Hand-over after the visit to a food packer who runs his own lines and workshop, and pays for every repair himself.

He wants a palletizing station: a collaborative robot arm on a pedestal, with its controls. It stands between two floor pallets and stacks cartons on one while the other is changed. We expect to build 300 a year. Price matters, but so does downtime: this is a middle-class product, not a cheap one.

- Payload: 20 kg at the tool flange, which follows ISO 9409-1-63-4-M6. His heaviest carton is 14 kg.
- Cartons: closed, taped, 400 x 300 x 200 mm and larger. They arrive on a conveyor behind the station. Six a minute.
- Pallets: 1200 x 1000 x 150 mm, long side pointing away from the station. Stacks reach 2.2 m above the floor, without overhang.
- Later he may put the arm to other work, so it must point a tool in any direction.
- Footprint: 950 mm wide at most between the pallets, 1450 mm behind them, 2 m long. The floor may be drilled.
- Mass: 550 kg at most without pallets. A fork truck brings it, with tines of 150 x 60 mm; two people push it the last metres.
- Supply: 230 V single phase on a 16 A socket, 3.3 kW at most; air at 6 bar.
- Surroundings: 0 to 50 °C, carton dust, some splashing. The arm needs IP54.
- No fence. People walk past, so the safety functions must meet category 3, PL d.
- If mains or air fail, a carton must not drop; with the air gone it must hold for 5 s.
- His fitters must be able to change brakes and bearings on site without calibrating the joint again, from a small stock of spares.

**Design reasoning**

**What the far corner of the pallet asks**

The lane between the pallets sets the geometry. The base is 800 mm wide, and the shoulder's fan guard sweeps a radius of up to 412 mm. A pallet that starts 420 mm from the arm's first axis would leave it 8 mm: a carton that overhangs a little would be hit, and could fall on someone. Spacers 40 mm deep on the side skirts therefore hold each pallet 440 mm from that axis, which leaves 28 mm; another 22 mm would use up the arm's reach. Along the lane the pallet runs from 400 mm in front of the axis to 600 mm behind. The smallest carton in the far corner then has its centre 1490 mm out and 400 mm back. The tool hangs 187 mm to one side of the first axis, so the arm must reach 1531 mm in its own plane.

The suction lips hang 421 mm below the wrist's pitch axis. For the first layer, with carton tops at 350 mm, that axis is at 771 mm. For the top layer, with 60 mm to clear the stack, it is at 2681 mm.

**A fixed shoulder does not serve both layers**

With links of 872 and 870 mm, a wrist 1531 mm away can lie at most √(1742² − 1531²) = 831 mm above or below the shoulder. The first layer wants the shoulder at 1602 mm or lower, the top layer at 1850 mm or higher. No fixed pedestal gives both.

A longer arm could. At dead stretch 1805 mm is enough, in practice about 1900 mm. But 150 mm more adds 0.15 m × 29 kg × 9.81 = 43 N m to a shoulder that is already at its rated torque when stretched. I lift the arm instead. A stroke of 250 mm would just do; 500 mm, from 1560 to 2060 mm, leaves the elbow bent at the top layer, with 1652 of 1742 mm used.

**The lift**

A welded tube of 200 x 200 x 5 mm carries two size 25 profile rails and four blocks. A stretched arm tilts it with about 815 N m, and the weight, lifted by a screw 235 mm in front of J1's axis, with 380 more; over blocks 300 mm apart in height that is 1195/0.3/2 = 2 kN a block. J1's peak torque twists it and adds 1070/0.15/2 = 3.6 kN, over rails 150 mm apart.

Arm, carriage and load weigh about 165 kg, or 1.6 kN. A toothed belt would be quicker, but its failure drops the arm. A 25 x 5 ball screw with a 2.4 N m servo gives 2.6 kN, and holding asks 1620 × 0.005/2π = 1.3 N m of a 3.2 N m brake. At 200 mm/s a full stroke takes at least 2.5 s, so the lift moves by layers, not for every carton.

A moving column in a roof opening can trap fingers. A sheet sleeve fills the opening to 3 mm all round, and still reaches below the roof at the top of the stroke.

**Six joints from three sizes**

Holding a tool at any place and angle takes six axes. Six joint sizes would be lightest; three sizes, each used twice, halve the spares. The price is a forearm roll joint as large as the elbow.

- Shoulder, J1 and J2: strain wave gear size 45, 120:1, 806 N m rated and 1070 peak. The motor's 9.5 N m covers 806/120 = 6.7 N m plus gear losses. J1's crossed roller bearing takes 1180 N m of tilt, against about 1080 when J2's brake stops the arm. That isn't settled: without the estimated factor of 0.9 it would be 10 × 120 = 1200 N m. The brake's highest torque must be worked out, and a weaker brake or a larger bearing chosen if it is too much.
- Elbow, J3 and J4: size 32, 281 and 459 N m.
- Wrist, J5 and J6: size 20, 64 and 107 N m. The tool hangs plumb, so J5 mainly accelerates the load: 20 kg × 5 m/s² × 0.52 m = 52 N m.

At full stretch, with the tool pointing outward as well, J2 needs about 815 N m and J3 about 325. Both exceed the rating and stay under the peak, so the arm may stop briefly in such a pose, not wait there. On the pallets the tool hangs plumb, and J2 stays below its rating, at no more than about 815 × 1531/1742 = 716 of 806 N m. The outermost place of the top layer puts the forearm level; J3 then needs about 265 of its 281 N m.

**Housings, links and their seams**

The housings are A356, sand cast round cores. At 600 a year of each size a die would be slow to pay back, and the oval, hollow shape casts well. It asks for draft, even walls of 4.5 to 6 mm and machining only at the seats. Caps are moulded in PC-ABS with 2.5 mm walls. Flanges, carriers and covers are turned from 6061.

Each output but J6's, which is the tool flange, ends in a spigot with 0.05 mm of play, clocked by a pin and held by radial screws under a rubber band; the shoulder has twenty M8. The seam is flush and opens without touching the gear.

The link tubes are carbon fibre, 125 and 98 mm across with 3 mm walls, bonded into aluminium fittings. Aluminium tubes of the same section would weigh about 1.4 kg more.

**Repair on site**

The rotor's encoder ring sits under a set screw in a dimple and returns to the same angle, so the motor needs no new calibration. The output's encoder ring has to come off before it, and on a plain tube it would lose its angle. It has a dimple too, but at so small a radius that alone is too coarse: with the play of motor cover and board plate, the ring returns within 1.4° at the wrist and 0.9° elsewhere. The dimple leaves 0.4 mm of the tube's wall, so its screw is tightened with only 0.2 N m, and thread locker holds it.

That is enough to tell the rotor's turns apart, as half a turn moves the output by 1.8° at the wrist and 1.5° elsewhere. The controller takes the fine angle from the rotor's ring, in a parked pose for which it has stored both readings. At the shoulder, 0.05 mm of play at a radius of 21 mm and 0.5 mm at 61 mm, divided by 120, come to less than 0.2 mm at a carton 1.5 m away.

Behind the cap come boards, encoder, brake and rear bearing, in that order. The front bearing needs the motor cartridge out.

**Holding cartons**

Clamps need space beside the carton, which a tight layer doesn't leave. Vacuum works from above. Eighteen 42 mm cups fit within 292 x 130 mm, inside the smallest carton's top. At 40 kPa each holds 55 N, together about 1000 N; a 14 kg carton braked at 5 m/s² asks 207 N on its way down, and 14 × (9.81 + 5/0.5) = 277 N on the level, with friction of 0.5. The valve is open without current, and a 5 litre receiver behind a check valve feeds the ejectors if the line fails.

**Power, leads and hose**

One shoulder joint at rated torque and full speed takes 806 × 2.58 = 2.1 kW, so all six can't do that at once on a 16 A socket. If the 48 V bus were let take 110 A for a second, that alone would be 5.3 kW. The controller holds it to 48 A at every moment, which slows the hardest moves. With 6 A for brakes and logic that makes 2.6 kW, or 2.9 kW from the mains through a supply of 90 % efficiency; the cabinet's 24 V side adds 0.3 kW. While the lift runs, its drive may take 1.2 kW and the bus only 25 A, which comes to 3.1 kW. Two 10 mm² cores run through the hollow shafts as far as J4; a thinner bundle, with the signals and the wrist's supply, goes on from there. The air hose runs outside, paid out from a loop in the sleeve; it limits J1 to 180° each way, which covers both pallets.

Each joint has two processors that each watch it, and either can remove torque. The safety controller compares them and opens the supply after a watched stop.

**Base and cabinet**

The deck, skirts and ribs are laser-cut S235, welded, with fork slots of 210 x 74 mm through its two spines. The pallet spacers are four pieces of square tube, 40 x 40 x 4 mm, welded upright to the side skirts, clear of the fork slots. Four castors carry the station once the feet are wound up. I don't rely on weight in a brake stop at full reach: the rear feet are anchored with M12. The cabinet is 2 mm sheet round the lift.

**Order of assembly**

The base is welded and coated first, then the pedestal, rails, column and screw drive go on. The wired cabinet is lowered over them. The joints are built as modules, then joined from the foot outward while the cores are threaded; caps and hose come last.

**Check against the brief**

- Payload 20 kg: met on the pallets by J2, but not surely by J3, whose 265 of 281 N m rests on estimated masses: forearm and wrist must be weighed; at full stretch with the tool pointing outward, for short holds only. Will later work ask for longer ones? Mean torque and gear heat of J3 at the top outer places are to be tested.
- Reach and 2.2 m stacks: met with the pallets against their spacers, with 19 mm of reach left at the first layer's far corner, or 12 mm if the pallet is pushed back to its rear stop, 30 mm behind its place. It is used up once a pallet stands 22 mm further out, or 14 mm at the rear stop, so each must be pushed home against its spacers. Where does his conveyor end, and how high is it? The reach to it can only then be checked.
- Six cartons a minute: to be tested, with the limit on power in force. It will not hold while a person nearby slows the tool to 250 mm/s. Is a slower pace acceptable then?
- Footprint: met; 880 of 950 mm over the pallet spacers, about 860 mm over the front castors when they point outward, 1296 of 1450 mm behind the pallets, 1793 of 2000 mm long.
- Mass: estimated at about 500 kg, to be weighed.
- Fork truck: met, with tines of 150 x 60 mm in slots of 210 x 74 mm. Castors: met in load, as four bear 200 kg each; the push by two people is to be tried.
- Tool flange: met in its screws, dowel and inner pilot, and in the standard's 80 mm across; at 84 mm it would keep out a tool that centres on its outside. Tool direction: met, as J4 turns 180° and J5 360° each way.
- Supply: met; arm, lift and the cabinet's own electronics together take about 3.2 of the 3.3 kW at most, at every moment, by the sum under power. The ejectors are made for 6 bar; what reaches them through valve and hose is to be measured.
- 0 to 50 °C and IP54 for the arm: to be tested. Splashing on the cabinet: missed. The cabinet is open under the cable hood and is not IP54. Splashes could reach 230 V there, so a wall beside the pedestal must part the lift from the mains units and both fans, which lie in front of it; mains inlet and lift motor, behind the wall, are splash-proof themselves, to IP65. More than a dozen leads and hoses cross the wall's plane, so its glands and its place in the assembly have to be worked out. The cooling is to be tested with the wall in place.
- Category 3, PL d: missed in part. The controls are built for it, and are to be validated. But the station has only a socket for a scanner that must see people near it, and full pallets would hide them from a single one: scanners that see round both stacks must be added, and their places and fields worked out.
- Held carton: without mains the valve stays open and the vacuum holds; without air it holds for an estimated 9 s. Both are to be tested.
- Repairs: missed in part. Brakes and bearings can be changed on site. After work on a brake or a rear bearing the joint's zero returns, by the sum under repair; this is to be tested. For a front bearing the gear must be unbolted, though, and can then shift 1 mm in its screw holes, 83 mm from the axis: that is 18 mm at a carton 1.5 m away. The output flange comes off too, and its dowel has 0.12 mm of play 41 mm from the axis, which adds 4 mm. Gear, carrier, housing and output flange must be pinned without play, and how has to be worked out with the gear's maker.
- Spares: met, with three joint sizes to stock.
- Price: not costed; castings, gears and bought units must be priced for 300 a year before release.

Three weak spots remain. A carton that overhangs its pallet by more than 28 mm would still be hit by the shoulder's fan guard, and could fall on someone: a light barrier along each stack, read whenever the arm is clear of it, must stop the arm first. The cabinet door opens fully only when the right pallet is empty or away. Will he clear it for each repair? If not, the door must become a panel that lifts off. And if the mains fail, J2's brake puts about 10 × 120 × 0.9 = 1080 N m through its gear, just above the repeated peak; how many such stops the gear bears is to be settled with its maker.

The model that follows doesn't have the cabinet's wall, the scanners, the light barriers or the gear's pins yet, and must not be released without them.

design.py (build123d, millimetres) builds the pieces and their assembly, and ends with product, the parts list, where each made piece names the folder of its shop programs. Its other words: bodies: what moves as one, the first standing still; joins: how the copies of a body hold; joints: a tree, each at 0 in the pose drawn; stops: copies that meet at the end of a range; couples: gears, screws, belts and cables; cables: drawn only; order: each copy with the way it comes from, and how far; show: about six seconds of the product at work; beside: lies by the product; yearly: how many are made in a year; spec: the ratings, loads, sizes and flows of such a product; drives: what moves each axis; tools: tool points with their payload; tolerances: datums, sizes and fits that matter, by piece. Part 1 of 6:

FILE: design.py
"""Dual-pallet palletizing station: a six-axis 20 kg cobot with a vacuum gripper, on a lifting column inside its control cabinet."""

import math
from functools import cache

from build123d import *

# The origin is on the floor, under the axis of J1; the operator stands toward -y.


class Sizes:
    """A set of named sizes."""

    def __init__(self, **sizes):
        self.__dict__.update(sizes)


# ---------------------------------------------------------------- standard parts
PITCH = {3: 0.5, 4: 0.7, 5: 0.8, 6: 1, 8: 1.25, 10: 1.5, 12: 1.75, 20: 2.5}
CLEAR = {3: 3.4, 4: 4.5, 5: 5.5, 6: 6.6, 8: 9, 10: 11, 12: 13.5, 20: 22}
CAP_HEAD = {3: 5.5, 4: 7, 5: 8.5, 6: 10, 8: 13, 10: 16, 12: 18}
BUTTON_HEAD = {3: (5.7, 1.65), 4: (7.6, 2.2), 6: (10.5, 3.3)}
SUNK_HEAD, SUNK_BELOW = 2.24, 0.3  # ISO 10642: head across in diameters; how far it lies under the face
CAP, SUNK, BUTTON, GRUB = "ISO4762", "ISO10642", "ISO7380", "ISO4026"
G18, G18_PITCH = 9.73, 0.907  # G1/8 pipe thread
PANEL_THREAD, PANEL_HOLE = 22, 22.3  # IEC 60947-5-1 controls
M3_NUT, M4_NUT, M6_NUT, M20_NUT = (3, 5.5, 2.4), (4, 7, 3.2), (6, 10, 5.2), (20, 30, 18)  # thread, across flats, height
CLINCH_HOLE, CLINCH_SHANK, CLINCH_H = 5.4, 1.9, 2  # self-clinching nut M4

# ---------------------------------------------------------------- joints
# A joint's z runs from its output seam to its cap, and its x toward the neck.
RIM_SLOPE, CAST_DRAFT, CAP_DRAFT, CROWN, CAP_WALL = 17, 1.1, 1, 3, 2.5
CAP_NOOK = 1.5  # the radius in a cap's inside corners
CAP_BOSS_WALL, CAP_BOSS_FOOT = 1.5, 1  # its bosses' wall and the radius at their feet, kept small against sinks
SEAM, BAND_T, BAND_STRETCH = 1, 1.5, 0.8
GASKET_T, GASKET_GAP = 3, 2
COLLAR, WEB_Z, PILOT, BEARING_W, WINDING = 2, 4, 4, 7, 6
SEAT_RIM = 3.5  # how far a bulkhead reaches past its reducer, at least
COVER_T, COVER_PILOT, COVER_TAP, SPRING_T, SHIM_T, READER_H = 9, 3, 10, 2, 1, 15
PLATE_T, BOARD_T, BOARD_POST, POST_STUD = 4, 1.6, 12, 6
PAD_T, SPACER_D, SPACER_T = 1.2, 6, 1  # a power board stands on spacers, and squeezes its soft pad to their height
FACE_CORD, FACE_GROOVE = 2, (3, 1.5)  # O-rings in a face: the cord; the groove's width and depth
SLIP, EASY, BOND = 0.03, 0.12, 0.05  # play across a pilot, across a loose pilot in a casting, and across a bonded seat
SPIGOT_PLAY, STATOR_BOND = 0.05, 0.1  # across
ROTOR_GRIP, HUB_GRIP, BEARING_GRIP = 0.05, 0.04, 0.01  # interference across
END_FLOAT, STATOR_DIMPLE, STATOR_SCREW = 0.3, 1, (GRUB, 4, 6)
LEAD_IN, RING_W, RING_SCREW = 1.5, 5, (GRUB, 3, 5)  # the cone that leads a lip seal on; the encoder rings
ROTOR_RING_T, RING_DIMPLE = 7.5, (3.05, 0.6)
SPLINES, SPLINE_W, SPLINE_H = 12, 3, 1  # of a brake's hub
PLATE_DOWEL, PLATE_DOWEL_HOLE, PLATE_TAP = (3, 10), 3.1, 10
FAN_SIZE, FAN_PITCH, FAN_T, FAN_HOLE, GUARD_T = 80, 71.5, 15, 4.3, 10
OUTLET_D, OUTLET_SEAT, OUTLET_R, OUTLET_ANGLES = 24, 28, 110, (157.5, 172.5, 187.5, 202.5)  # for the cap fan's air
COVER_SCREW, PLATE_SCREW, BOARD_SCREW, FAN_SCREW = (CAP, 3, 16), (SUNK, 3, 10), (BUTTON, 3, 6), (SUNK, 3, 30)

# Power boards: from x = back to front, half a width to each side. A plug or a pair of terminals is (x, y, height); the motor's has its pitch for y.
# reliefs: (from x, to x, half width), where pad and plate make room for pins under the board
MAIN_STAGE = Sizes(name="Main", back=-80, front=52, half=42, corner=14, hole_r=14, link=(35, 35, 10), bus=(44, 12, 10), motor=(-73, 14, 10),
                   brake_y=26, encoder_y=-22, screws=[(20, -36), (20, 36)], reliefs=[(-90, -59.5, 22), (36, 62, 20)])
WRIST_STAGE = Sizes(name="Wrist", back=-58, front=38, half=26, corner=6, hole_r=8.5, link=(27, 17, 6), bus=None, motor=(-56, 3, 3),
                    brake_y=13, encoder_y=-11, screws=[(30, 0)], reliefs=[])
CONTROL_X, CONTROL_HALF, POSTS_X, POSTS_Y = (-58, -12), 26, (-53.5, -16.5), (-21.5, 21.5)
CONTROL_CORNER, BOARD_HOLE, RIBBON_X, ENCODER_Y, THERMISTOR_Y = 4, 3.2, -35, -11, 5
TERMINAL, BUS_CORE, LINK_D, ARM_CABLE = 10, 5.2, 5, 16  # a screw terminal's side; a core of 10 mm2; the link's bundle; all of them in one sheath


def joint_size(**sizes):
    """One size of joint, with the stations along its axis worked out."""
    j = Sizes(**sizes)
    j.low = j.rim - (2 * j.r + j.bulge) * math.tan(math.radians(RIM_SLOPE))
    j.inner_r = j.r - j.wall
    j.gear_end = j.back + PILOT
    j.floor = j.gear_end + 1
    j.front_bearing = j.floor + j.shaft_seal + 2
    j.stator = j.front_bearing + BEARING_W + 9
    j.cover = j.stator + j.stack + WINDING + 4
    j.rear_bearing = j.cover - COVER_PILOT
    j.brake = j.cover + COVER_T
    j.encoder = j.brake + j.brake_h + 1
    j.plate = j.brake + j.brake_h + READER_H
    j.power = j.plate + PLATE_T + SPACER_T
    j.control = j.power + BOARD_T + BOARD_POST
    j.wall_r = (j.stator_r + j.carrier_r) / 2
    j.rotor_seat_r = j.shaft_r + 2
    j.brake_screw_r = j.brake_r - j.brake_d - 1
    j.reader_r = j.hub_r + 16
    j.brake_screw = (CAP, j.brake_d, j.brake_h + 10)
    j.brake_hub_r = j.hub_r + j.key
    j.shim = j.rear_bearing + BEARING_W
    j.nose = j.gear_end - j.hub - j.inner_seal[1]
    j.tail_r = j.tube_r - 0.5
    j.tail = j.encoder + 6
    j.cheek = math.ceil(j.wall_r / 2 + 3.5)
    j.clock_pin = (j.pin, j.spigot_wall + 6)
    j.dowel_seat = j.face - WEB_Z - 3
    return j


# The gears have the torques of the CSG series: rated is its highest mean torque, peak its repeated peak.
# Their crossed roller bearings fill the case; tilt is the moment that one may carry.
# At peak torque and tilt, the neck screws' friction is 1.5 times the shear on the worst of them or more, so the spigots don't slip.
# The motors' constants are per A rms. The first line of each joint is its outside
SHOULDER = joint_size(
    name="Shoulder", r=95, neck_r=93, bulge=42, axis=117, neck=120, step=49, rim=230, top=276, edge=20, step_r=8, blend=5,
    wall=6, spigot_r=82, spigot=22, spigot_wall=14, band=22, necks=20, neck_screw=(SUNK, 8, 25), pin=6, seal_r=92, seal=8, lip_r=88,
    face=14, boss_r=22, out_r=41, out_screw=(CAP, 12, 25), dowel=8, race=26, race_r=57, roller_r=70, rollers=(29, 51), gear_r=90, spline=66, back=75,
    pilot_r=62, groove_r=68, seat=85, ring=16, bolt_r=83, bolts=12, bolt=(CAP, 8, 70), carrier_r=64, stator_r=57.5, rotor_r=38, stack=50,
    shaft_r=22.5, bearing_r=29, shaft_seal=7, inner_seal=(17.5, 7), hub_r=21, hub=15, bore_r=17, key=4, tube_r=11, tube_wall=1.5,
    brake_r=52, brake_h=20, brake_d=4, cap_screw=(CAP, 4, 8), boss_inset=16, boss_angle=50, lead=5.2, lead_way=20, stage=MAIN_STAGE, fan=True,
    gear=45, ratio=120, rated=806, peak=1070, tilt=1180, motor="115x50, 48 V, 9.5 N m, 28 N m peak, 0.15 N m/A, 9 mOhm a phase", holds=10, bearing="6809",
    grams=dict(gear=8400, stator=1600, rotor=600, brake=900))
ELBOW = joint_size(
    name="Elbow", r=80, neck_r=78, bulge=50, axis=100, neck=104, step=38, rim=203, top=231, edge=18, step_r=8, blend=5,
    wall=5, spigot_r=69, spigot=20, spigot_wall=8, band=18, necks=16, neck_screw=(SUNK, 6, 16), pin=6, seal_r=76, seal=8, lip_r=72,
    face=13, boss_r=17, out_r=28, out_screw=(CAP, 8, 20), dowel=5, race=20, race_r=40, roller_r=50, rollers=(21, 39), gear_r=69, spline=51.5, back=58,
    pilot_r=48, groove_r=53, seat=67, ring=14, bolt_r=62.5, bolts=12, bolt=(CAP, 6, 60), carrier_r=54, stator_r=47, rotor_r=30, stack=30,
    shaft_r=17.5, bearing_r=23.5, shaft_seal=7, inner_seal=(14, 4), hub_r=16.5, hub=15, bore_r=12, key=4, tube_r=11, tube_wall=1.5,
    brake_r=42, brake_h=20, brake_d=4, cap_screw=(CAP, 4, 8), boss_inset=15, boss_angle=50, lead=3.6, lead_way=16, stage=MAIN_STAGE, fan=False,
    gear=32, ratio=120, rated=281, peak=459, tilt=540, motor="94x30, 48 V, 3.6 N m, 10 N m peak, 0.125 N m/A, 30 mOhm a phase", holds=5, bearing="6807",
    grams=dict(gear=3800, stator=800, rotor=300, brake=480))
WRIST = joint_size(
    name="Wrist", r=54, neck_r=52, bulge=24, axis=84, neck=70, step=34, rim=146, top=184, edge=11, step_r=5, blend=2,
    wall=4.5, spigot_r=44, spigot=14, spigot_wall=6, band=13, necks=16, neck_screw=(SUNK, 4, 12), pin=4, seal_r=50, seal=6, lip_r=47.5,
    face=11, boss_r=10, out_r=15, out_screw=(CAP, 5, 16), dowel=3, race=14, race_r=25, roller_r=31, rollers=(18, 32), gear_r=46.5, spline=38, back=43,
    pilot_r=31, groove_r=34.5, seat=50, ring=10, bolt_r=41, bolts=8, bolt=(CAP, 4, 40), carrier_r=36.5, stator_r=30, rotor_r=18, stack=28,
    shaft_r=10, bearing_r=16, shaft_seal=5, inner_seal=(8, 3), hub_r=9.5, hub=12, bore_r=6.5, key=3, tube_r=6, tube_wall=1.5,
    brake_r=27, brake_h=15, brake_d=3, cap_screw=(CAP, 3, 8), boss_inset=12.5, boss_angle=55, lead=1.8, lead_way=12, stage=WRIST_STAGE, fan=False,
    gear=20, ratio=100, rated=64, peak=107, tilt=170, motor="60x28, 48 V, 0.9 N m, 2.7 N m peak, 0.14 N m/A, 0.25 Ohm a phase", holds=1.2, bearing="6804",
    grams=dict(gear=1200, stator=300, rotor=110, brake=160))
SIZE = [SHOULDER, SHOULDER, ELBOW, ELBOW, WRIST, WRIST]  # J1 to J6

# ---------------------------------------------------------------- links
FOOT_Z, SHOULDER_Z, UPPER_ARM, FOREARM = 1320, 1560, 872, 870
FOOT_SQUARE, FOOT_CORNER, FOOT_T, FOOT_BOLTS, FOOT_DOWEL, FOOT_DOWEL_AT = 190, 6, 15, 78, (8, 45), (84, -56)
FOOT_H, FOOT_SCREW = SHOULDER_Z - SHOULDER.axis - FOOT_Z, (SUNK, 12, 50)
FOOT_BORE, FOOT_FLAT, FOOT_FLAT_H, CONNECTOR_Z, CONNECTOR_HOLE = 160, 87.5, 44, 38, 24  # the connector's seat
CONNECTOR_FLANGE, CONNECTOR_HOLES, CONNECTOR_SCREW, CONNECTOR_TAP, CONNECTOR_RING_R = (60, 40, 4), (24, 12), (CAP, 4, 10), 8.5, 16
CONNECTOR_D, CONNECTOR_OUT, CONNECTOR_DOWN, PLUG_L = 36, 60, 32, 70
UPPER_TUBE, FORE_TUBE = Sizes(r=62.5, wall=3, sleeve_r=68, collar_r=71), Sizes(r=49, wall=3, sleeve_r=55, collar_r=57)
COLLAR_W, COLLAR_SCREW, COLLAR_SCREW_AT, GLUE_LINE = 12, (GRUB, 4, 5), 21, 0.1
BEAD_H, BEAD_W = 1.5, 3  # the ring where a fitting's cone meets its sleeve
# Link fittings: the cone runs from z = flat to cone; the tube goes in as deep as socket
UPPER_ROOT = Sizes(joint=SHOULDER, tube=UPPER_TUBE, flat=8, cone=45, length=82, socket=38)
UPPER_TIP = Sizes(joint=ELBOW, tube=UPPER_TUBE, flat=4, cone=40, length=80, socket=38)
FORE_ROOT = Sizes(joint=ELBOW, tube=FORE_TUBE, flat=22, cone=50, length=80, socket=30)
FORE_TIP = Sizes(joint=WRIST, tube=FORE_TUBE, flat=4, cone=24, length=112, socket=80)
HOSE_D, STRAP_T, HOLDER_W, HOLDER_RISE = 17, 0.8, 36, 17
HOSE_RAIL, HOSE_RAIL_RISE, HOSE_RAIL_SEAT = (25, 3), 6, 10
UPPER_STRAPS, UPPER_STRAP_W, FORE_STRAPS, FORE_STRAP_W = (222, 664), 30, (194, 672), 20  # from J2, from J3

# ---------------------------------------------------------------- tool
TOOL_H, TOOL_R, TOOL_PCD, TOOL_PILOT, TOOL_PIN, TOOL_SCREW = 30, 40, 63, 40, 6, (CAP, 6, 20)  # ISO 9409-1-63-4-M6
TOOL_TAP, TOOL_PIN_DEPTH = 15, 10
TOOL_FLOOR, SOCKET_THREAD, SOCKET_STUD, SOCKET_H, TOOL_PLUG_L = -6, 12, 6.5, 13, 38  # the M12 tool socket on the floor of the pilot bore
SENSOR_THREAD, SENSOR_STUD, SENSOR_PLUG_L, TOOL_LEAD_D, TOOL_LEAD_COIL = 8, 7, 28, 4, 13  # the M8 plug on the vacuum sensor
STEM_R, STEM_WALL, STEM_L, STEM_FLANGE, STEM_PILOT, STEM_SOCKET, STEM_STRAP_Z = 20, 4, 179, 12, 5, 4, 85
ADAPTOR, ADAPTOR_SCREWS, ADAPTOR_BOSS, ADAPTOR_SCREW = (110, 130, 10), (44, 46), (38, 10), (CAP, 6, 16)
ADAPTOR_SEAT, ADAPTOR_TAP, KEY_HOLE = 6, 13, 7.5
GRIP_L, GRIP_W, GRIP_H, GRIP_CORNER, GRIP_END = 272, 130, 56, 12, 15
GRIP_GASKET, GRIP_GAP, VACUUM_PORT, VACUUM_SENSOR_H = 1.5, 1.2, 5, 36
GRIP_WALL, GRIP_FLOOR, GRIP_PORTS, GRIP_SCREW, GRIP_TAP, GRIP_SEAT = 4, 7, (55, (9, 44)), (CAP, 5, 25), 18, 9.5
GRIP_SLOT_AT, GRIP_SLOT, GRIP_NOTCH = 34, (5, 2, 8, 7), 6  # a T-slot's mouth and room, each wide and deep; the notch round an end plate screw
CUP_D, CUP_H, CUP_PITCH, CUP_ROWS = 42, 48, 50, (-44, 0, 44)
EJECTOR_D, EJECTOR_NOSE, EJECTOR_Y, EJECTOR_Z, EJECTOR_SEAT = 22, 14, 25, 30, 12
O_RING, O_RING_GROOVE, O_RING_AT = 1.5, (2, 1.2), 3.5  # cord; the groove's width and depth; from the ejector's shoulder
GALLERY_D, GALLERY_PLUG, GALLERY_TAP, INLET_TAP = 6.8, (GRUB, 8, 8), 10, 9

# ---------------------------------------------------------------- base
DECK_Z, DECK_T, DECK_HALF, DECK_FRONT, SKIRT_Z, SKIRT_T = 255, 6, 400, -920, 135, 5
DECK_EDGE, DECK_NOOK = 5, 10  # radii of the deck's top edge and of its two inside corners
EDGE_BREAK = 0.3  # cut edges of plates that don't go in the tumbler are brushed off so, before the coat
BEAM_Y, BEAM_W, BEAM_H, BEAM_WALL, BEAM_HALF = 630, 180, 100, 4, 610
BEAM_HOLE, BEAM_NUT_HOLE, BEAM_HOLES, BEAM_PIN_HOLE = 22, 38, [(513, 693), (573, 693), (513, 755)], (326, 770)
POCKETS, POCKET_W, POCKET_Z = (-390, 168), 230, 217  # fork pockets, by their front edges
SPINE_X, SPINE_T, SPINE_Z, SENSOR_AT = 240, 8, 115, (100, 105)
PAD_PLATE_T, FRONT_PLATE, REAR_PLATE_L = 12, (150, 245), 340
FRONT_FOOT, FRONT_CASTOR, REAR_FOOT, REAR_CASTOR = (340, -888), (355, -732), (573, 755), (340, 715)
FOOT_PAD_D, FOOT_STEM, FOOT_THREAD, CASTOR_D, CASTOR_STEM, CASTOR_CLEAR = 150, 175, 20, 90, 12, 3
FOOT_SOLE_T, ANCHOR_R, ANCHOR_HOLE, ANCHOR_SEAT = 3, 61, 14, 24  # for M12 floor anchors
PALLET_STOP_Z, PALLET_STOP, SENSOR_WINDOW = 60, (160, 8), 50
PALLET_SPACER_H, PALLET_SPACERS_Y = 120, (-130, 560)  # clear of the fork pockets and the sensor's window
PALLET_PLAY = 2  # the pallets stand free on the floor, and are drawn so far short of their spacers
RECEIVER, RECEIVER_AT, RECEIVER_HOLES, RECEIVER_FOOT, RECEIVER_SCREW = (150, 320), (-105, -690), (45, 172), 4, (CAP, 6, 10)
BUMPER, BUMPER_X, BUMPER_Z, REAR_BUMPER_Z = (102, 64, 20), 314, 155, 169
BUMPER_HOLES, BUMPER_SCREW, BUMPER_SEAT = (31, 17), (CAP, 5, 20), 14
PALLET, PALLET_X, PALLET_Y, RUNNER_W, PALLET_DECK, PALLET_BLOCK = (1200, 1000, 150), 440, -400, 190, 20, 160

# ---------------------------------------------------------------- lift
STROKE, LEAD = 500, 5
PEDESTAL, PEDESTAL_WALL, PEDESTAL_Y, PEDESTAL_TOP = 200, 5, -287, 1275
SOLE, SOLE_SCREWS, SOLE_SCREW, DOUBLER = (360, 400, 15), ((-150, -50, 50, 150), (-175, 175)), (CAP, 10, 35), (360, 40, 15)
RAIL_X, RAIL_Z, RAIL_L, RAIL_PITCH, RAIL_PAD, RAIL_SCREW = 75, 360, 900, 120, (30, 12), (CAP, 6, 20)
RAIL_W, RAIL_H, BLOCK, BLOCK_HOLES, BLOCKS_Z = 23, 22, (48, 84, 40), 35, (410, 710)  # HGR25, HGH25CA
COLUMN, COLUMN_WALL, ACCESS_HOLE, CARRIAGE, CARRIAGE_Z = (150, 200), 4, 13, (220, 400, 15), 360
HEAD_T, HEAD_HOLE, HEAD_WINDOW, HEAD_WINDOW_Y, ARM_PLATE_T = 19, 110, (146, 120), 183, 20
OPENING_HALF, OPENING_Y = 124, (-141, 275)  # in the cabinet's roof
SLEEVE_T, SLEEVE_GAP, SLEEVE_PLAY, SLEEVE_Z, SLEEVE_RIM = 1.5, 3, 0.5, 765, 11  # the gap to the roof takes no finger
HOOD_T, HOOD_HALF, HOOD_TOP, HOOD_Y, HOOD_FLANGE, HOOD_NOTCH = 2, 95, 1355, (112, 270), 23, (42, 58)
HOOD_HOLE, HOOD_SCREWS, HOOD_SCREW, HOOD_TAP = (25.4, 150, 1328), (108, (136, 250)), (BUTTON, 6, 12), 14
SCREW_AT, SCREW_D, SCREW_Z, JOURNAL_D, DRIVE_PAD, DRIVE_HOLES = (145, -235), 25, (600, 1220), 20, (80, 80, 10), (31, 22)
NUT_Z, NUT_D, NUT_PCD = 630, 40, 51  # SFU2505
# The nut's bracket is a wedge, dowelled and screwed to a ribbed ear of the lift plate: at the rated force its seat tilts 0.3 mrad
BRACKET_W, BRACKET_H, BRACKET_T, BRACKET_NOSE, BRACKET_CROWN = 60, 120, 30, (-36, 30), 25
BRACKET_HOLES, BRACKET_SCREW, BRACKET_DOWEL, BRACKET_DOWEL_SEAT = (18, 40), (CAP, 10, 35), (8, 30), 17
EAR, EAR_RIB, EAR_RIBS_Z = (180, 170), (180, 10, 10), (615, 745)  # reach and height; a rib's length, tips and thickness
NUT_TAP, BRACKET_TAP, LOCK_NUT_H = 16, 26, 11
FACING, LUG_SEAT = 0.5, 48  # ground off after welding; the half width of the strip that stays under the lug
MOTOR_Z, MOTOR, MOTOR_PCD, MOTOR_SHAFT = 488, (80, 170), 90, (19, 35)
LUG, LUG_Z, BUFFER, BUFFER_X, BUFFER_STUD = (80, 42, 20), 540, (30, 20), 22, 8
SWITCH_THREAD, SWITCH_GAP, SWITCH_LEAD = 18, 4, 4  # a switch sees the lug pass at this gap, and trips so far before the buffers
SWITCH_GLAND, SWITCH_GLAND_Z = 18, 800
# The energy chain hangs between the column's back and a trough on the rear wall; its fixed end is half a stroke above its moving one
CHAIN_OUT, CHAIN_IN, CHAIN_R, CHAIN_PITCH, CHAIN_LINKS, CHAIN_Z = (73, 35), (57, 25), 120, 46, 15, 440
CHAIN_BASE, CHAIN_STUDS, CHAIN_CLAMP, CHAIN_SCREWS_X, CHAIN_SCREW, CHAIN_TAP = (20, 4), (18, 38), (55, 75, 12.5), 27, (CAP, 4, 25), 15
TROUGH, TROUGH_Z, AIR_TUBE, AIR_TUBE_X = (90, 40, 3), (400, 780), 8, 14
# The hose's store is a loop in the sleeve: it pays out 300 through the guide in the hood, and a spring reel draws it back
STORE_CLIP, STORE_Z, STORE_LEG, COLUMN_CLIP_Z = (44, 1150), 850, (32, 230), 1000
GUIDE_THREAD, GUIDE_STUD, GUIDE_NUT_H, REEL, REEL_AT, REEL_EAR = (25, 1.5), 9, 5, (60, 22), (50, 600), (45, 3)

# ---------------------------------------------------------------- cabinet
SHEET, CAB_HALF, CAB_FRONT, CAB_REAR, CAB_H, CAB_CORNER = 2, 210, -920, 360, 1050, 60
CONSOLE_Y, CONSOLE_SLOPE = -598, 46
SILL_W, SILL_T, SILL_SCREWS, SILL_SCREW = 20, 6, (-800, -120, 300), (CAP, 6, 12)
DOOR, DOOR_AT, DOOR_GAP, DOOR_OPENS = (520, 940), (50, 780), 2, 120
HINGES_Z, HINGE_H, HINGE_LEAF, HINGE_PIN, HINGE_SCREWS = (-406, 0, 406), 45, (20, 3), 5, (13, 10)
LOCKS_X, LOCKS_Z, PULL, PULL_X = 220, (-258, 258), (30, 94), 191
STIFFENER, STIFFENERS_X = (20, 3, 860), (-200, 130)
PANEL_SCREW, VENT_SCREW, UNIT_SCREW, ISOLATOR_SCREW = (BUTTON, 4, 6), (CAP, 4, 35), (BUTTON, 4, 10), (SUNK, 4, 16)
HINGE_SCREW, SERVICE_SCREW, AIR_SCREW, DECK_EARTH_SCREW = (BUTTON, 4, 8), (BUTTON, 4, 8), (BUTTON, 4, 12), (BUTTON, 6, 8)
STUD_L, STUD_FLANGE, CLIP_T, CLIP_REACH, CAM_PLAY = 10, 1, 1, 20, 0.3
INTERLOCK, INTERLOCK_EAR, INTERLOCK_HOLES, INTERLOCK_X, INTERLOCK_Y = (25, 56, 18), (88, 4), 37, (267, 235), 130  # on jamb and door
SERVICE, SERVICE_AT, SERVICE_LAP = (460, 640), (-605, 610), 20
BACKPLATE, BACKPLATE_POST = (440, 620, 4), (20, 20)
VENT, VENT_T, VENT_FAN, VENT_PITCH, FRONT_VENT_Z, SIDE_VENT_AT = 150, 10, 120, 105, 368, (-392, 1212)
ISOLATOR, ISOLATOR_AT, ISOLATOR_PITCH = 64, (-578, 1208), 36
SCREEN, SCREEN_GLASS, SCREEN_BODY, SCREEN_DOWN = (317, 250, 7), (255, 190), (280, 215, 40), 180
FASCIA_T, STRIP, STRIP_DOWN, BUTTON_PITCH = 1.5, (334, 96), 394, 75
LAMP_PLATE, LAMP_PLATE_Y, LAMPS_X, LAMPS_Y, TOP_BUTTONS_Y = (336, 230), -470, 104, -408, -538
# Bought units in the cabinet: name, what is ordered, width, height, depth, place across and up its wall, grams
UNITS = [
    Sizes(name="Arm supply", bought="power supply 230 V to 48 V 3 kW, 125 A peak, 90 % efficiency or better", size=(278, 178, 64), at=(-60, -195), grams=4000),
    Sizes(name="Braking shunt", bought="regeneration clamp and soft start 48 V, with 300 W resistor, 4 kW for 1.5 s", size=(60, 178, 40), at=(150, -195), grams=900),
    Sizes(name="Robot controller", bought="robot controller 24 V 40 W, CAN and EtherCAT master", size=(200, 150, 70), at=(-100, 15), grams=2200),
    Sizes(name="Lift drive", bought="servo drive 230 V 750 W, 15 A peak, with two-channel STO and brake output", size=(55, 150, 170), at=(60, 15), grams=1500),
    Sizes(name="Mains filter", bought="mains filter 250 V 20 A", size=(60, 150, 45), at=(150, 15), grams=600),
    Sizes(name="Arm fuse", bought="fuse holder with fuse 58 V 63 A", size=(28, 70, 36), at=(100, -195), grams=90)]
AIR_UNITS = [
    Sizes(name="Filter regulator", bought="air filter regulator G1/4, 10 bar, with shut-off, pressure switch and check valve", size=(50, 150, 55),
          at=(135, 0), grams=550),
    Sizes(name="Vacuum valve", bought="solenoid valve 3/2 G1/4 24 V 2 W, normally open, with pressure switch", size=(30, 90, 40), at=(68, 0), grams=200)]
DIN_L, DIN_Y, AIR_Z, INLETS_Z, PORTS_X = 400, 200, 620, 380, -175
# In the rear wall: mains, air; the sockets for network, conveyor and scanner
PORTS_AT = [(-130, INLETS_Z), (AIR_UNITS[0].at[0], INLETS_Z), *[(PORTS_X, z) for z in (470, 530, 590)]]
MODULES = [
    Sizes(name="Breaker", bought="circuit breaker 2-pole 230 V C16", size=(36, 85, 70), at=[-175], grams=220),
    Sizes(name="Contactor", bought="DC contactor 60 V 80 A, coil 24 V with suppressor, mirror contact", size=(45, 80, 90), at=[-133, -87], grams=430),
    Sizes(name="Logic supply", bought="power supply 230 V to 24 V 240 W", size=(63, 125, 113), at=[-30], grams=1000),
    Sizes(name="Safety controller", size=(45, 100, 115), at=[26], grams=350,
          bought="safety controller 24 V, PL d, with motion monitoring over CANopen Safety, 16 inputs, 4 outputs and two relay contacts 60 V 4 A"),
    Sizes(name="Signal module", bought="EtherCAT module 24 V, 32 inputs and 32 outputs", size=(70, 100, 70), at=[85], grams=300),
    Sizes(name="Terminal block", bought="terminal block 32 A, L, N, PE, 0 V, and 24 V with four 4 A fuses", size=(50, 55, 45), at=[146], grams=150),
    Sizes(name="Line fuse", bought="fuse terminal with fuse 58 V 3 A", size=(12, 60, 50), at=[178, 191], grams=30)]


# ================================================================ helpers
X, Y, Z = Vector(1, 0, 0), Vector(0, 1, 0), Vector(0, 0, 1)
ON = (Align.CENTER, Align.CENTER, Align.MIN)
UNDER = (Align.CENTER, Align.CENTER, Align.MAX)
FLIP = Rot(180, 0, 0)


def frame(origin, z=Z, x=X):
    return Location(Plane(origin, x_dir=x, z_dir=z))


def spots(points, z=0, way=1):
    """Places at (x, y) points, looking along +z (way 1) or -z."""
    return [frame((x, y, z), Z * way) for x, y in points]


def grid(xs, ys, z=0, way=1):
    return spots([(x, y) for y in ys for x in xs], z, way)


def square(x, y, z=0, way=1):
    return grid((-x, x), (-y, y), z, way)


def polar(r, angles, z=0, way=1):
    return spots([(r * math.cos(math.radians(a)), r * math.sin(math.radians(a))) for a in angles], z, way)


def circle_of(r, count, z=0, way=1):
    return polar(r, [(k + 0.5) * 360 / count for k in range(count)], z, way)


def radial(r, count, z):
    """Places round a cylinder, looking outward."""
    return [Rot(0, 0, (k + 0.5) * 360 / count) * frame((r, 0, z), X, Z) for k in range(count)]


def within(place, places):
    return [place * p for p in places]


def lowered(places, by):
    return [p * Pos(0, 0, -by) for p in places]


def half_section(*corners):
    """The sketch to revolve about z, through (radius, height) corners; a third number chamfers that corner."""
    points = []
    for before, corner, after in zip(corners[-1:] + corners[:-1], corners, corners[1:] + corners[:1]):
        here = Vector(*corner[:2])
        points += [here + (Vector(*other[:2]) - here).normalized() * corner[2] for other in (before, after)] if corner[2:] else [here]
    return Plane.XZ * Face(Wire.make_polygon(points))


def ring_section(inner, outer, z0, z1, edge=0.4):
    return half_section((inner, z0, edge), (outer, z0, edge), (outer, z1, edge), (inner, z1, edge))


def drill(places, d, depth, sink=0, bore=None):
    """Holes into the part in hand; sink: countersunk to that diameter; bore: counterbored (diameter, depth)."""
    mouth = [(d / 2, 0.5)]
    if sink:
        mouth = [(d / 2, (d - sink) / 2), (sink / 2 + 0.5, 0.5)]
    if bore:
        mouth = [(d / 2, -bore[1]), (bore[0] / 2, -bore[1]), (bore[0] / 2, 0.5)]
    tool = Solid.revolve(half_section((0, -depth), (d / 2, -depth), *mouth, (0, 0.5)), 360, Axis.Z)
    add([place * tool for place in places], mode=Mode.SUBTRACT)


def tap(places, screw, depth):
    drill(places, screw[1], depth)


def clear(places, screw, depth, head=0):
    """Clearance holes for a screw: countersunk if it is, or counterbored as deep as head."""
    kind, d, _ = screw
    drill(places, CLEAR[d], depth, sink=(SUNK_HEAD * d + 2 * SUNK_BELOW) * (kind == SUNK), bore=(CAP_HEAD[d] + 1, head) if head else None)


def block(xs, ys, zs, mode=Mode.ADD):
    """A rectangular block between limits, on the part in hand."""
    (x0, x1), (y0, y1), (z0, z1) = sorted(xs), sorted(ys), sorted(zs)
    add(Pos(x0, y0, z0) * Solid.make_box(x1 - x0, y1 - y0, z1 - z0), mode=mode)


def break_edges(part):
    """Breaks the cut edges of the flat piece in hand, on both faces."""
    chamfer(part.faces().filter_by(Plane.XY).edges(), EDGE_BREAK)


def rounded(width, height, radius):
    with BuildSketch() as sketch:
        RectangleRounded(width, height, radius)
    return sketch.sketch


def both(half):
    return (-half, half)


def hexagon(across, z0, z1):
    corners = [Vector(across / math.sqrt(3), 0, z0).rotate(Axis.Z, 30 + 60 * k) for k in range(6)]
    return Solid.extrude(Face(Wire.make_polygon(corners)), Z * (z1 - z0))


# ================================================================ standard parts
@cache
def make_screw(screw):
    kind, d, length = screw
    tip = [(0, -length), (d / 2, -length, 0.1 * d)]
    if kind == CAP:
        top, head = d, [(d / 2, 0), (CAP_HEAD[d] / 2, 0), (CAP_HEAD[d] / 2, d, 0.1 * d)]
    elif kind == SUNK:
        top, head = 0, [(d / 2, (1 - SUNK_HEAD) * d / 2), (SUNK_HEAD * d / 2, 0)]
    elif kind == BUTTON:
        across, top = BUTTON_HEAD[d]
        head = [(d / 2, 0), (across / 2, 0), (across / 2, 0.15 * top), (0.4 * across, 0.65 * top), (0.45 * d, top)]
    else:
        top, head = 0, [(d / 2, 0)]
    with BuildPart() as part:
        revolve(half_section(*tip, *head, (0, top)), Axis.Z)
        add(hexagon((0.8 if kind == CAP else 0.55) * d, top - 0.4 * d, top), mode=Mode.SUBTRACT)
    return part.part


def make_dowel(d, length):
    with BuildPart() as part:
        revolve(half_section((0, 0), (d / 2, 0, 0.1 * d), (d / 2, length, 0.1 * d), (0, length)), Axis.Z)
    return part.part


def make_nut(d, across, height):
    with BuildPart() as part:
        add(hexagon(across, 0, height))
        drill(spots([(0, 0)], height), d, height)
    return part.part


def make_clinch_nut():
    """Its knurled shank goes into the sheet, below z = 0."""
    with BuildPart() as part:
        shank = CLINCH_HOLE / 2 + 0.03
        revolve(half_section((2, -CLINCH_SHANK), (shank, -CLINCH_SHANK, 0.2), (shank, 0), (4, 0), (4, CLINCH_H, 0.3), (2, CLINCH_H)), Axis.Z)
    return part.part


def make_ring(inner, outer, z0, z1, edge=0.4):
    with BuildPart() as part:
        revolve(ring_section(inner, outer, z0, z1, edge), Axis.Z)
    return part.part


def make_post(height):
    """M3 hexagon post: a stud below, a tapped hole above."""
    with BuildPart() as part:
        add(hexagon(5.5, 0, height))
        Cylinder(1.5, POST_STUD, align=UNDER)
        drill(spots([(0, 0)], height), 3, 8)
    return part.part


# ================================================================ joints
def stadium(j, inset=0):
    with BuildSketch() as sketch, Locations((-j.bulge / 2, 0)):
        SlotCenterToCenter(j.bulge, 2 * (j.r - inset))
    return sketch.sketch


def rim_plane(j):
    """The slanted face between housing and cap; its origin is on the joint's axis."""
    slope = math.radians(RIM_SLOPE)
    return Plane((0, 0, j.rim - j.r * math.tan(slope)), x_dir=(math.cos(slope), 0, math.sin(slope)), z_dir=(-math.sin(slope), 0, math.cos(slope)))


def neck_frame(j):
    return frame((j.neck, 0, j.axis), X, Z)


def neck_screws(j):
    """Round a socket whose mouth is at z = 0, on the floor of its band."""
    return radial(j.neck_r - BAND_T, j.necks, -j.spigot / 2)


def reducer_bolts(j, z):
    return circle_of(j.bolt_r, j.bolts, z, -1)


def output_screws(j, z):
    return circle_of(j.out_r, 8, z, -1)


def output_dowel(j, z, way=1):
    return polar(j.out_r, [0], z, way)


def cover_screws(j, z):
    return polar(j.wall_r, (30, 150, 210, 330), z)


def plate_screws(j, z):
    return polar(j.wall_r, (60, 120, 240, 300), z)


def plate_dowels(j, z):
    return polar(j.wall_r, (100, 260), z)


def brake_screws(j, z):
    return polar(j.brake_screw_r, (90, 210, 330), z)


def reader_screws(j, z):
    return polar(j.reader_r - 3.5, (90, 270), z)


def board_posts(z):
    return grid(POSTS_X, POSTS_Y, z)


def board_seats(stage, z):
    """Where a power board is held down: its posts and its screws."""
    return board_posts(z) + spots(stage.screws, z)


def cap_screws(j, z):
    r = j.r - j.boss_inset
    return polar(r, (j.boss_angle, -j.boss_angle), z) + within(Pos(-j.bulge, 0, 0), polar(r, (180 - j.boss_angle, j.boss_angle - 180), z))


def fan_screws(j, z):
    return within(Pos(-j.bulge / 2, 0, 0), square(FAN_PITCH / 2, FAN_PITCH / 2, z))


def air_outlets(j):
    """On their seats under the bulge of a housing that has a fan, looking outward."""
    return polar(OUTLET_R, OUTLET_ANGLES * j.fan, j.step + 1, -1)


def clock_hole(j):
    """In a socket whose mouth is at z = 0, under its band."""
    return frame((j.neck_r - BAND_T, 0, j.pin - j.spigot), X, Z)


def clock_slot(j):
    """The width and the depth of the slot in a spigot's end."""
    return j.pin + SLIP, 1.5 * j.pin + 1


def keyseats(j):
    """Where the two keys lie on the rotor shaft, in the wave generator and in the brake hub, and their length."""
    return [frame((j.hub_r, 0, z), X, Z) for z in (j.gear_end - j.hub / 2, j.brake + 1 + j.brake_h / 2)], j.hub - 4


def cut_socket(j, place):
    """The socket for a spigot in the part in hand: pilot bore, step for the band, countersunk screw holes, the clocking pin's hole."""
    band_r, deep = j.neck_r - BAND_T, -j.spigot - 4
    revolve(place * half_section((0, deep), (j.spigot_r, deep), (j.spigot_r, -0.5), (j.spigot_r + 0.5, 0), (0, 0)), Axis(place), mode=Mode.SUBTRACT)
    revolve(place * half_section((band_r, -j.band), (j.neck_r + 1, -j.band), (j.neck_r + 1, 0), (band_r, 0)), Axis(place), mode=Mode.SUBTRACT)
    clear(within(place, neck_screws(j)), j.neck_screw, band_r - j.spigot_r + 1)
    drill([place * clock_hole(j)], j.pin, band_r - j.spigot_r + 1)


def spigot_corners(j):
    """A spigot's half section, from the inside of its end round to its shoulder."""
    r = j.spigot_r - SPIGOT_PLAY / 2
    return (j.spigot_r - j.spigot_wall, -j.spigot, 0.5), (r, -j.spigot, 1), (r, 0)


def cut_spigot(j):
    """A spigot's threads, and the slot that lets it into its socket in one position only."""
    width, depth = clock_slot(j)
    tap(radial(j.spigot_r, j.necks, -j.spigot / 2), j.neck_screw, j.spigot_wall + 1)
    block((j.spigot_r - j.spigot_wall - 1, j.spigot_r), both(width / 2), (-j.spigot, depth - j.spigot), Mode.SUBTRACT)


@cache
def housing_skin(j, stock=0):
    """The outside of a housing; stock lengthens its three ends."""
    with BuildPart() as skin:
        extrude(Plane.XY.offset(j.step - 2) * stadium(j), j.top - j.step)
        for lean in both(CAST_DRAFT):
            split(bisect_by=Plane(Pos(0, 0, j.step - 0.5) * Rot(lean, 0, 0)), keep=Keep.TOP)
        fillet(skin.edges().filter_by(lambda e: e.bounding_box().max.Z < j.step + 3 and abs(e.center().Y) > 1), j.step_r)
        with Locations((0, 0, SEAM - stock)):
            Cylinder(j.r, j.step + j.step_r + 2 + stock, align=ON, rotation=(0, 0, 180))
        with BuildSketch(Plane.YZ), Locations((0, j.axis)):
            Circle(j.neck_r)
        extrude(amount=j.neck + stock)
        fillet(skin.edges().filter_by(GeomType.BSPLINE).filter_by(lambda e: e.center().X > 0), j.blend)
        split(bisect_by=rim_plane(j).offset(stock), keep=Keep.BOTTOM)
    return skin.part


@cache
def window_arc(j, width):
    """The middle line of the window in a bulkhead. In the largest housing it follows the wall, so that no heavy rib is left there.."""
    if j.fan:
        return Edge.make_circle(j.inner_r - width / 2 - 1, Plane((-j.bulge, 0, 0)), 130, 230)
    return Edge.make_circle(j.inner_r, Plane((-j.bulge / 2 - 1, 0, 0)), 140, 220)


def housing_room(j, stock=0):
    """What the core leaves free in a housing."""
    lip, web = j.seal + 6, (j.seat - 2, j.seat + j.ring)
    with BuildPart() as room:
        extrude(Plane.XY.offset(j.step + j.wall) * stadium(j, j.wall), j.top - j.step)
        fillet(room.edges().group_by(Axis.Z)[0], 3)
        revolve(half_section((0, -j.wall), (j.lip_r, -j.wall), (j.lip_r, lip), (j.inner_r, lip + 4), (j.inner_r, j.step + j.wall + 4),
                             (0, j.step + j.wall + 4)), Axis.Z)
        socket_r, bore_r, behind = j.spigot_r - 2, j.neck_r - j.wall, -j.spigot - 2
        revolve(neck_frame(j) * half_section((0, -j.neck), (bore_r, -j.neck), (bore_r, behind - 5), (socket_r, behind), (socket_r, j.wall), (0, j.wall)),
                Axis(neck_frame(j)))
        with BuildSketch(Plane.XY.offset(web[0])):
            add(stadium(j, min(j.wall - 1, j.r - j.gear_r - SEAT_RIM)))
            Circle(j.carrier_r - stock, mode=Mode.SUBTRACT)
            SlotArc(window_arc(j, 0.6 * j.bulge), 0.6 * j.bulge, mode=Mode.SUBTRACT)
        extrude(amount=web[1] - web[0], mode=Mode.SUBTRACT)
    return room.part


def make_housing(j):
    with BuildPart() as part:
        add(housing_skin(j))
        add(housing_room(j), mode=Mode.SUBTRACT)
        drill(spots([(0, 0)], SEAM, -1), 2 * j.seal_r, j.seal + COLLAR, sink=2 * j.seal_r + 1)
        drill(spots([(0, 0)], SEAM, -1), 2 * j.gear_r + 1.5, j.seat - SEAM)
        drill(spots([(0, 0)], j.seat, -1), 2 * j.carrier_r, j.ring, sink=2 * j.carrier_r + 1.6)
        tap(reducer_bolts(j, j.seat), j.bolt, j.ring)
        cut_socket(j, neck_frame(j))
        if j.fan:
            drill(lowered(air_outlets(j), -2), OUTLET_D, j.wall + 2, bore=(OUTLET_SEAT, 2))
    return part.part


def make_air_outlet(j):
    """A push-in vent with a filter mat behind its bars."""
    r, wall = OUTLET_D / 2, j.wall - 1
    with BuildPart() as part:
        revolve(half_section((r - 1.5, -wall - 2), (r - 0.5, -wall - 2), (r + 0.4, -wall), (r, -wall), (r, 0), (r + 1.5, 0), (r + 1.5, 1.2, 0.5),
                             (r - 1.5, 1.2)), Axis.Z)
        with PolarLocations(0, 3, angular_range=180):
            Box(OUTLET_D - 1, 1.2, 1.2, align=ON)
    return part.part


@cache
def cap_form(j, inset):
    """The cap as a solid, inset from its outside: drafted sides, a round edge and a raised crown, whose step is blended with an even wall."""
    lean, start, shoulder = math.tan(math.radians(CAP_DRAFT)), j.low - 5, j.top - CROWN - inset
    crown = j.edge + (shoulder - j.low) * lean + 1 + inset / 2
    with BuildPart() as form:
        extrude(Plane.XY.offset(start) * stadium(j, inset - 5 * lean), shoulder - start, taper=CAP_DRAFT)
        fillet(form.edges().group_by(Axis.Z)[-1], j.edge - inset)
        extrude(Plane.XY.offset(shoulder) * stadium(j, crown), CROWN, taper=50)
        ledge = form.faces().filter_by(Plane.XY).sort_by(Axis.Z)[-2]
        fillet(ledge.inner_wires()[0].edges(), CAP_NOOK + inset)
        fillet(form.edges().group_by(Axis.Z)[-1], CAP_NOOK + CAP_WALL - inset)
    return form.part


def cap_bosses(j, wall):
    """The four screw wells; with wall, the bosses round them."""
    floor, r = j.plate + PLATE_T + (0 if wall else CAP_WALL), CAP_HEAD[j.cap_screw[1]] / 2 + 0.6 + wall
    cone = Solid.make_cone(r, r + (j.top - floor) * math.tan(math.radians(CAP_DRAFT)), j.top - floor + 1)
    return [place * Rot(0, 0, 90) * cone for place in cap_screws(j, floor)]


@cache
def cap_room(j):
    with BuildPart() as room:
        add(cap_form(j, CAP_WALL))
        add(cap_bosses(j, CAP_BOSS_WALL), mode=Mode.SUBTRACT)
        fillet(room.edges(Select.NEW), CAP_BOSS_FOOT)
    return room.part


@cache
def cap_openings(j):
    """Screw wells and their holes; in the shoulder's cap also the fan's opening and screw holes."""
    with BuildPart() as holes:
        add(cap_bosses(j, 0))
        with Locations(cap_screws(j, j.plate + PLATE_T)):
            Cylinder(CLEAR[j.cap_screw[1]] / 2, CAP_WALL, align=ON)
        if j.fan:
            with Locations((-j.bulge / 2, 0, j.top)):
                Cylinder(FAN_SIZE / 2 - 3, CAP_WALL, align=UNDER)
            with Locations(fan_screws(j, j.top)):
                Cylinder(CLEAR[FAN_SCREW[1]] / 2, CAP_WALL, align=UNDER)
    return holes.part


def make_cap(j):
    with BuildPart() as part:
        add(cap_form(j, 0))
        split(bisect_by=rim_plane(j).offset(GASKET_GAP), keep=Keep.TOP)
        add([boss & cap_form(j, 1) for boss in cap_bosses(j, CAP_BOSS_WALL)])
        add(cap_room(j), mode=Mode.SUBTRACT)
        add(cap_openings(j), mode=Mode.SUBTRACT)
    return part.part


def make_gasket(j):
    """Its square-cut edge leans outward at the low end, so it is set back there: it stays under the cap's wall, clear of the gate's vestige."""
    slope = math.radians(RIM_SLOPE)
    stretch = 1 / math.cos(slope)
    length = j.bulge * stretch - GASKET_GAP * math.tan(slope)
    with BuildPart() as part:
        with BuildSketch():
            for r, mode in ((j.r - 0.7, Mode.ADD), (j.inner_r + 0.3, Mode.SUBTRACT)):
                with Locations((0, 0), (-length, 0)):
                    Ellipse(r * stretch, r, mode=mode)
                with Locations((-length / 2, 0)):
                    Rectangle(length, 2 * r, mode=mode)
        extrude(amount=GASKET_T)
    return part.part


def make_band(j):
    """Rubber band over a ring of neck screws, at its free size: it is stretched on."""
    with BuildPart() as part:
        inner, outer = j.neck_r - BAND_T - BAND_STRETCH, j.neck_r
        revolve(half_section((inner, -j.band + 0.1), (outer, -j.band + 0.1), (outer, -0.1), (inner, -0.1)), Axis.Z)
    return part.part


def flange_back(j):
    """The half section that every output flange turns to its reducer: collar, seal land, face, pilot and the cable tube's seat."""
    boss, seat = j.boss_r - SLIP / 2, j.tube_r + BOND / 2
    return ((j.spigot_r, COLLAR), (j.spigot_r, j.face, 1), (boss, j.face), (boss, j.face + PILOT, 0.5), (seat, j.face + PILOT, 0.4),
            (seat, WEB_Z + 2), (j.tube_r - 1, WEB_Z + 2), (j.tube_r - 1, WEB_Z, 0.5))


def drill_flange(j):
    clear(output_screws(j, WEB_Z), j.out_screw, j.face - WEB_Z)
    drill(output_dowel(j, j.face), j.dowel, j.dowel_seat)  # blind, as in the bearing's ring: the dowel is shut in


def make_output_flange(j):
    with BuildPart() as part:
        revolve(half_section(*spigot_corners(j), (j.seal_r - 2, 0, 0.3), (j.seal_r - 2, COLLAR, 0.3), *flange_back(j),
                             (j.spigot_r - j.spigot_wall, WEB_Z)), Axis.Z)
        drill_flange(j)
        cut_spigot(j)
    return part.part


def tool_screws(z, way=-1):
    return circle_of(TOOL_PCD / 2, 4, z, way)


TOOL_SOCKET = frame((0, 0, TOOL_FLOOR), -Z)


def make_tool_flange():
    """J6's output flange, with the face of ISO 9409-1-63-4-M6. The tool socket lies sunk in its pilot bore."""
    j, pilot, neck = WRIST, TOOL_PILOT / 2, WRIST.tube_r - 1
    with BuildPart() as part:
        revolve(half_section((pilot, -TOOL_H, 0.5), (TOOL_R, -TOOL_H, 1), (TOOL_R, -12), (j.neck_r, -12, 2), (j.neck_r, 0, 0.5), (j.seal_r - 2, 0),
                             (j.seal_r - 2, COLLAR, 0.3), *flange_back(j)[:-1], (neck, TOOL_FLOOR), (pilot, TOOL_FLOOR)), Axis.Z)
        clear(output_screws(j, TOOL_FLOOR), j.out_screw, j.face - TOOL_FLOOR, head=WEB_Z - TOOL_FLOOR)
        drill(output_dowel(j, j.face), j.dowel, j.dowel_seat)
        drill([TOOL_SOCKET], SOCKET_THREAD, WEB_Z - TOOL_FLOOR)  # M12 x 1
        tap(tool_screws(-TOOL_H), TOOL_SCREW, TOOL_TAP)
        drill(polar(TOOL_PCD / 2, [0], -TOOL_H, -1), TOOL_PIN, TOOL_PIN_DEPTH)
    return part.part


def make_tool_socket():
    """IEC 61076-2-101, A-coded."""
    with BuildPart() as part:
        r = SOCKET_THREAD / 2
        revolve(half_section((4, -SOCKET_STUD), (r, -SOCKET_STUD, 0.5), (r, 0), (7.5, 0), (7.5, SOCKET_H, 0.5), (r, SOCKET_H), (r, 4), (0, 4), (0, 0), (4, 0)),
                Axis.Z)
        add(hexagon(17, 0, 4))
    return part.part


def make_tool_plug():
    """On the tool lead."""
    with BuildPart() as part:
        r = SOCKET_THREAD / 2
        revolve(half_section((0, -8), (r, -8, 0.5), (r, 0), (7.5, 0, 0.5), (7.5, 10), (6, 11), (6, 28), (3.5, TOOL_PLUG_L), (0, TOOL_PLUG_L)), Axis.Z)
    return part.part

def make_cable_tube(j):
    """Hardened and ground where the inner seal runs. The cone before its tail leads the seal on, and then stops the output encoder ring.."""
    with BuildPart() as part:
        inner, z0, z1 = j.tube_r - j.tube_wall, WEB_Z + 2, j.plate + PLATE_T
        revolve(half_section((inner, z0), (j.tube_r, z0, 0.4), (j.tube_r, j.tail - LEAD_IN), (j.tail_r, j.tail), (j.tail_r, z1, 0.3), (inner, z1)), Axis.Z)
        drill([ring_screw(j, j.tail_r)], *RING_DIMPLE)
    return part.part


def roller_track(j, play):
    """The vee in which the crossed rollers run, from the output face inward."""
    middle, r = sum(j.rollers) / 2, j.roller_r + play
    return (r, middle - 4 - play), (r + 4 + play, middle), (r, middle + 4 + play)


def make_output_inner_ring(j):
    """Its skirt reaches over the flexspline's cup.."""
    with BuildPart() as part:
        end, skirt = j.face + j.race, j.rollers[1]
        revolve(half_section((j.boss_r, j.face, 0.6), (j.roller_r, j.face, 0.5), *roller_track(j, 0), (j.roller_r, skirt), (j.race_r + 1, skirt),
                             (j.race_r + 1, end), (j.boss_r, end)), Axis.Z)
        tap(output_screws(j, j.face), j.out_screw, j.race - 2)
        drill(output_dowel(j, j.face, -1), j.dowel + EASY, j.dowel_seat + 2)
    return part.part


def make_output_outer_ring(j):
    with BuildPart() as part:
        start, end, bore = j.rollers[0], j.rollers[1] + 0.5, j.roller_r + 0.05
        revolve(half_section((bore, start), *roller_track(j, 0.05), (bore, end), (j.race_r + 3, end), (j.race_r + 3, j.spline),
                             (j.gear_r, j.spline), (j.gear_r, start, 0.5)), Axis.Z)
        clear(reducer_bolts(j, start), j.bolt, j.spline - start)
    return part.part


def make_circular_spline(j):
    with BuildPart() as part:
        pilot = j.pilot_r - SLIP / 2
        revolve(half_section((j.race_r + 0.1, j.spline), (j.gear_r, j.spline), (j.gear_r, j.back, 0.5), (pilot, j.back), (pilot, j.gear_end, 0.5),
                             (j.race_r + 0.1, j.gear_end)), Axis.Z)
        clear(reducer_bolts(j, j.spline), j.bolt, j.back - j.spline)
    return part.part


def make_flexspline(j):
    with BuildPart() as part:
        z, r = j.face + j.race, j.race_r - 0.2
        revolve(half_section((j.boss_r, z), (r, z, 1.5), (r, j.gear_end), (r - 1, j.gear_end), (r - 1, z + 1.5, 1), (j.out_r + 4, z + 1.5),
                             (j.out_r + 4, z + 4), (j.boss_r, z + 4)), Axis.Z)
    return part.part


def cut_keyway(j, z0, z1):
    block((0, j.hub_r + j.key / 2), both(j.key / 2 + 0.01), (z0, z1), Mode.SUBTRACT)


def make_wave_generator(j):
    with BuildPart() as part:
        z0, z1, r, hub = j.gear_end - j.hub, j.gear_end, j.race_r - 1.3, j.hub_r + j.key + 1
        revolve(half_section((j.hub_r, z0, 0.4), (hub, z0), (hub, z0 + 4), (r, z0 + 4, 0.5), (r, z1, 0.5), (j.hub_r, z1, 0.4)), Axis.Z)
        cut_keyway(j, z0, z1)
    return part.part


def make_motor_carrier(j):
    """An O-ring in its face closes the grease room, inside the reducer screws.
    The stator's leads leave rearward through a notch, within its diameter, so they pass the housing's bulkhead with it.."""
    with BuildPart() as part:
        pilot, rib, wall = j.carrier_r - EASY / 2, j.floor + j.shaft_seal, j.front_bearing + BEARING_W
        revolve(half_section((j.pilot_r, j.back, 0.5), (j.gear_r, j.back, 0.5), (j.gear_r, j.seat, 0.5), (pilot, j.seat), (pilot, j.seat + j.ring - 2),
                             (j.carrier_r - 0.3, j.seat + j.ring), (j.carrier_r - 0.3, j.cover, 0.3), (j.stator_r, j.cover, 0.5), (j.stator_r, j.stator),
                             (j.stator_r - 1.5, j.stator), (j.stator_r - 1.5, wall), (j.bearing_r, wall, 0.5), (j.bearing_r, j.front_bearing),
                             (j.bearing_r - 2, j.front_bearing), (j.bearing_r - 2, rib), (j.bearing_r, rib), (j.bearing_r, j.floor, 0.5),
                             (j.pilot_r, j.floor)), Axis.Z)
        with BuildSketch(Plane.XY.offset(j.back)):
            Circle(j.groove_r + FACE_GROOVE[0] / 2)
            Circle(j.groove_r - FACE_GROOVE[0] / 2, mode=Mode.SUBTRACT)
        extrude(amount=FACE_GROOVE[1], mode=Mode.SUBTRACT)
        clear(reducer_bolts(j, j.back), j.bolt, j.seat - j.back)
        tap(cover_screws(j, j.cover), COVER_SCREW, COVER_TAP)
        block((-j.carrier_r, -j.rotor_r), both(j.lead_way / 2), (j.stator + j.stack, j.cover), Mode.SUBTRACT)
        tap([stator_screw(j, j.carrier_r)], STATOR_SCREW, j.carrier_r - j.stator_r + 1)
    return part.part


def make_face_ring(r, face=0):
    """An O-ring on the floor of its groove in a face that looks down.."""
    with BuildPart() as part, Locations((0, 0, face + FACE_GROOVE[1] - FACE_CORD / 2)):
        Torus(r, FACE_CORD / 2)
    return part.part
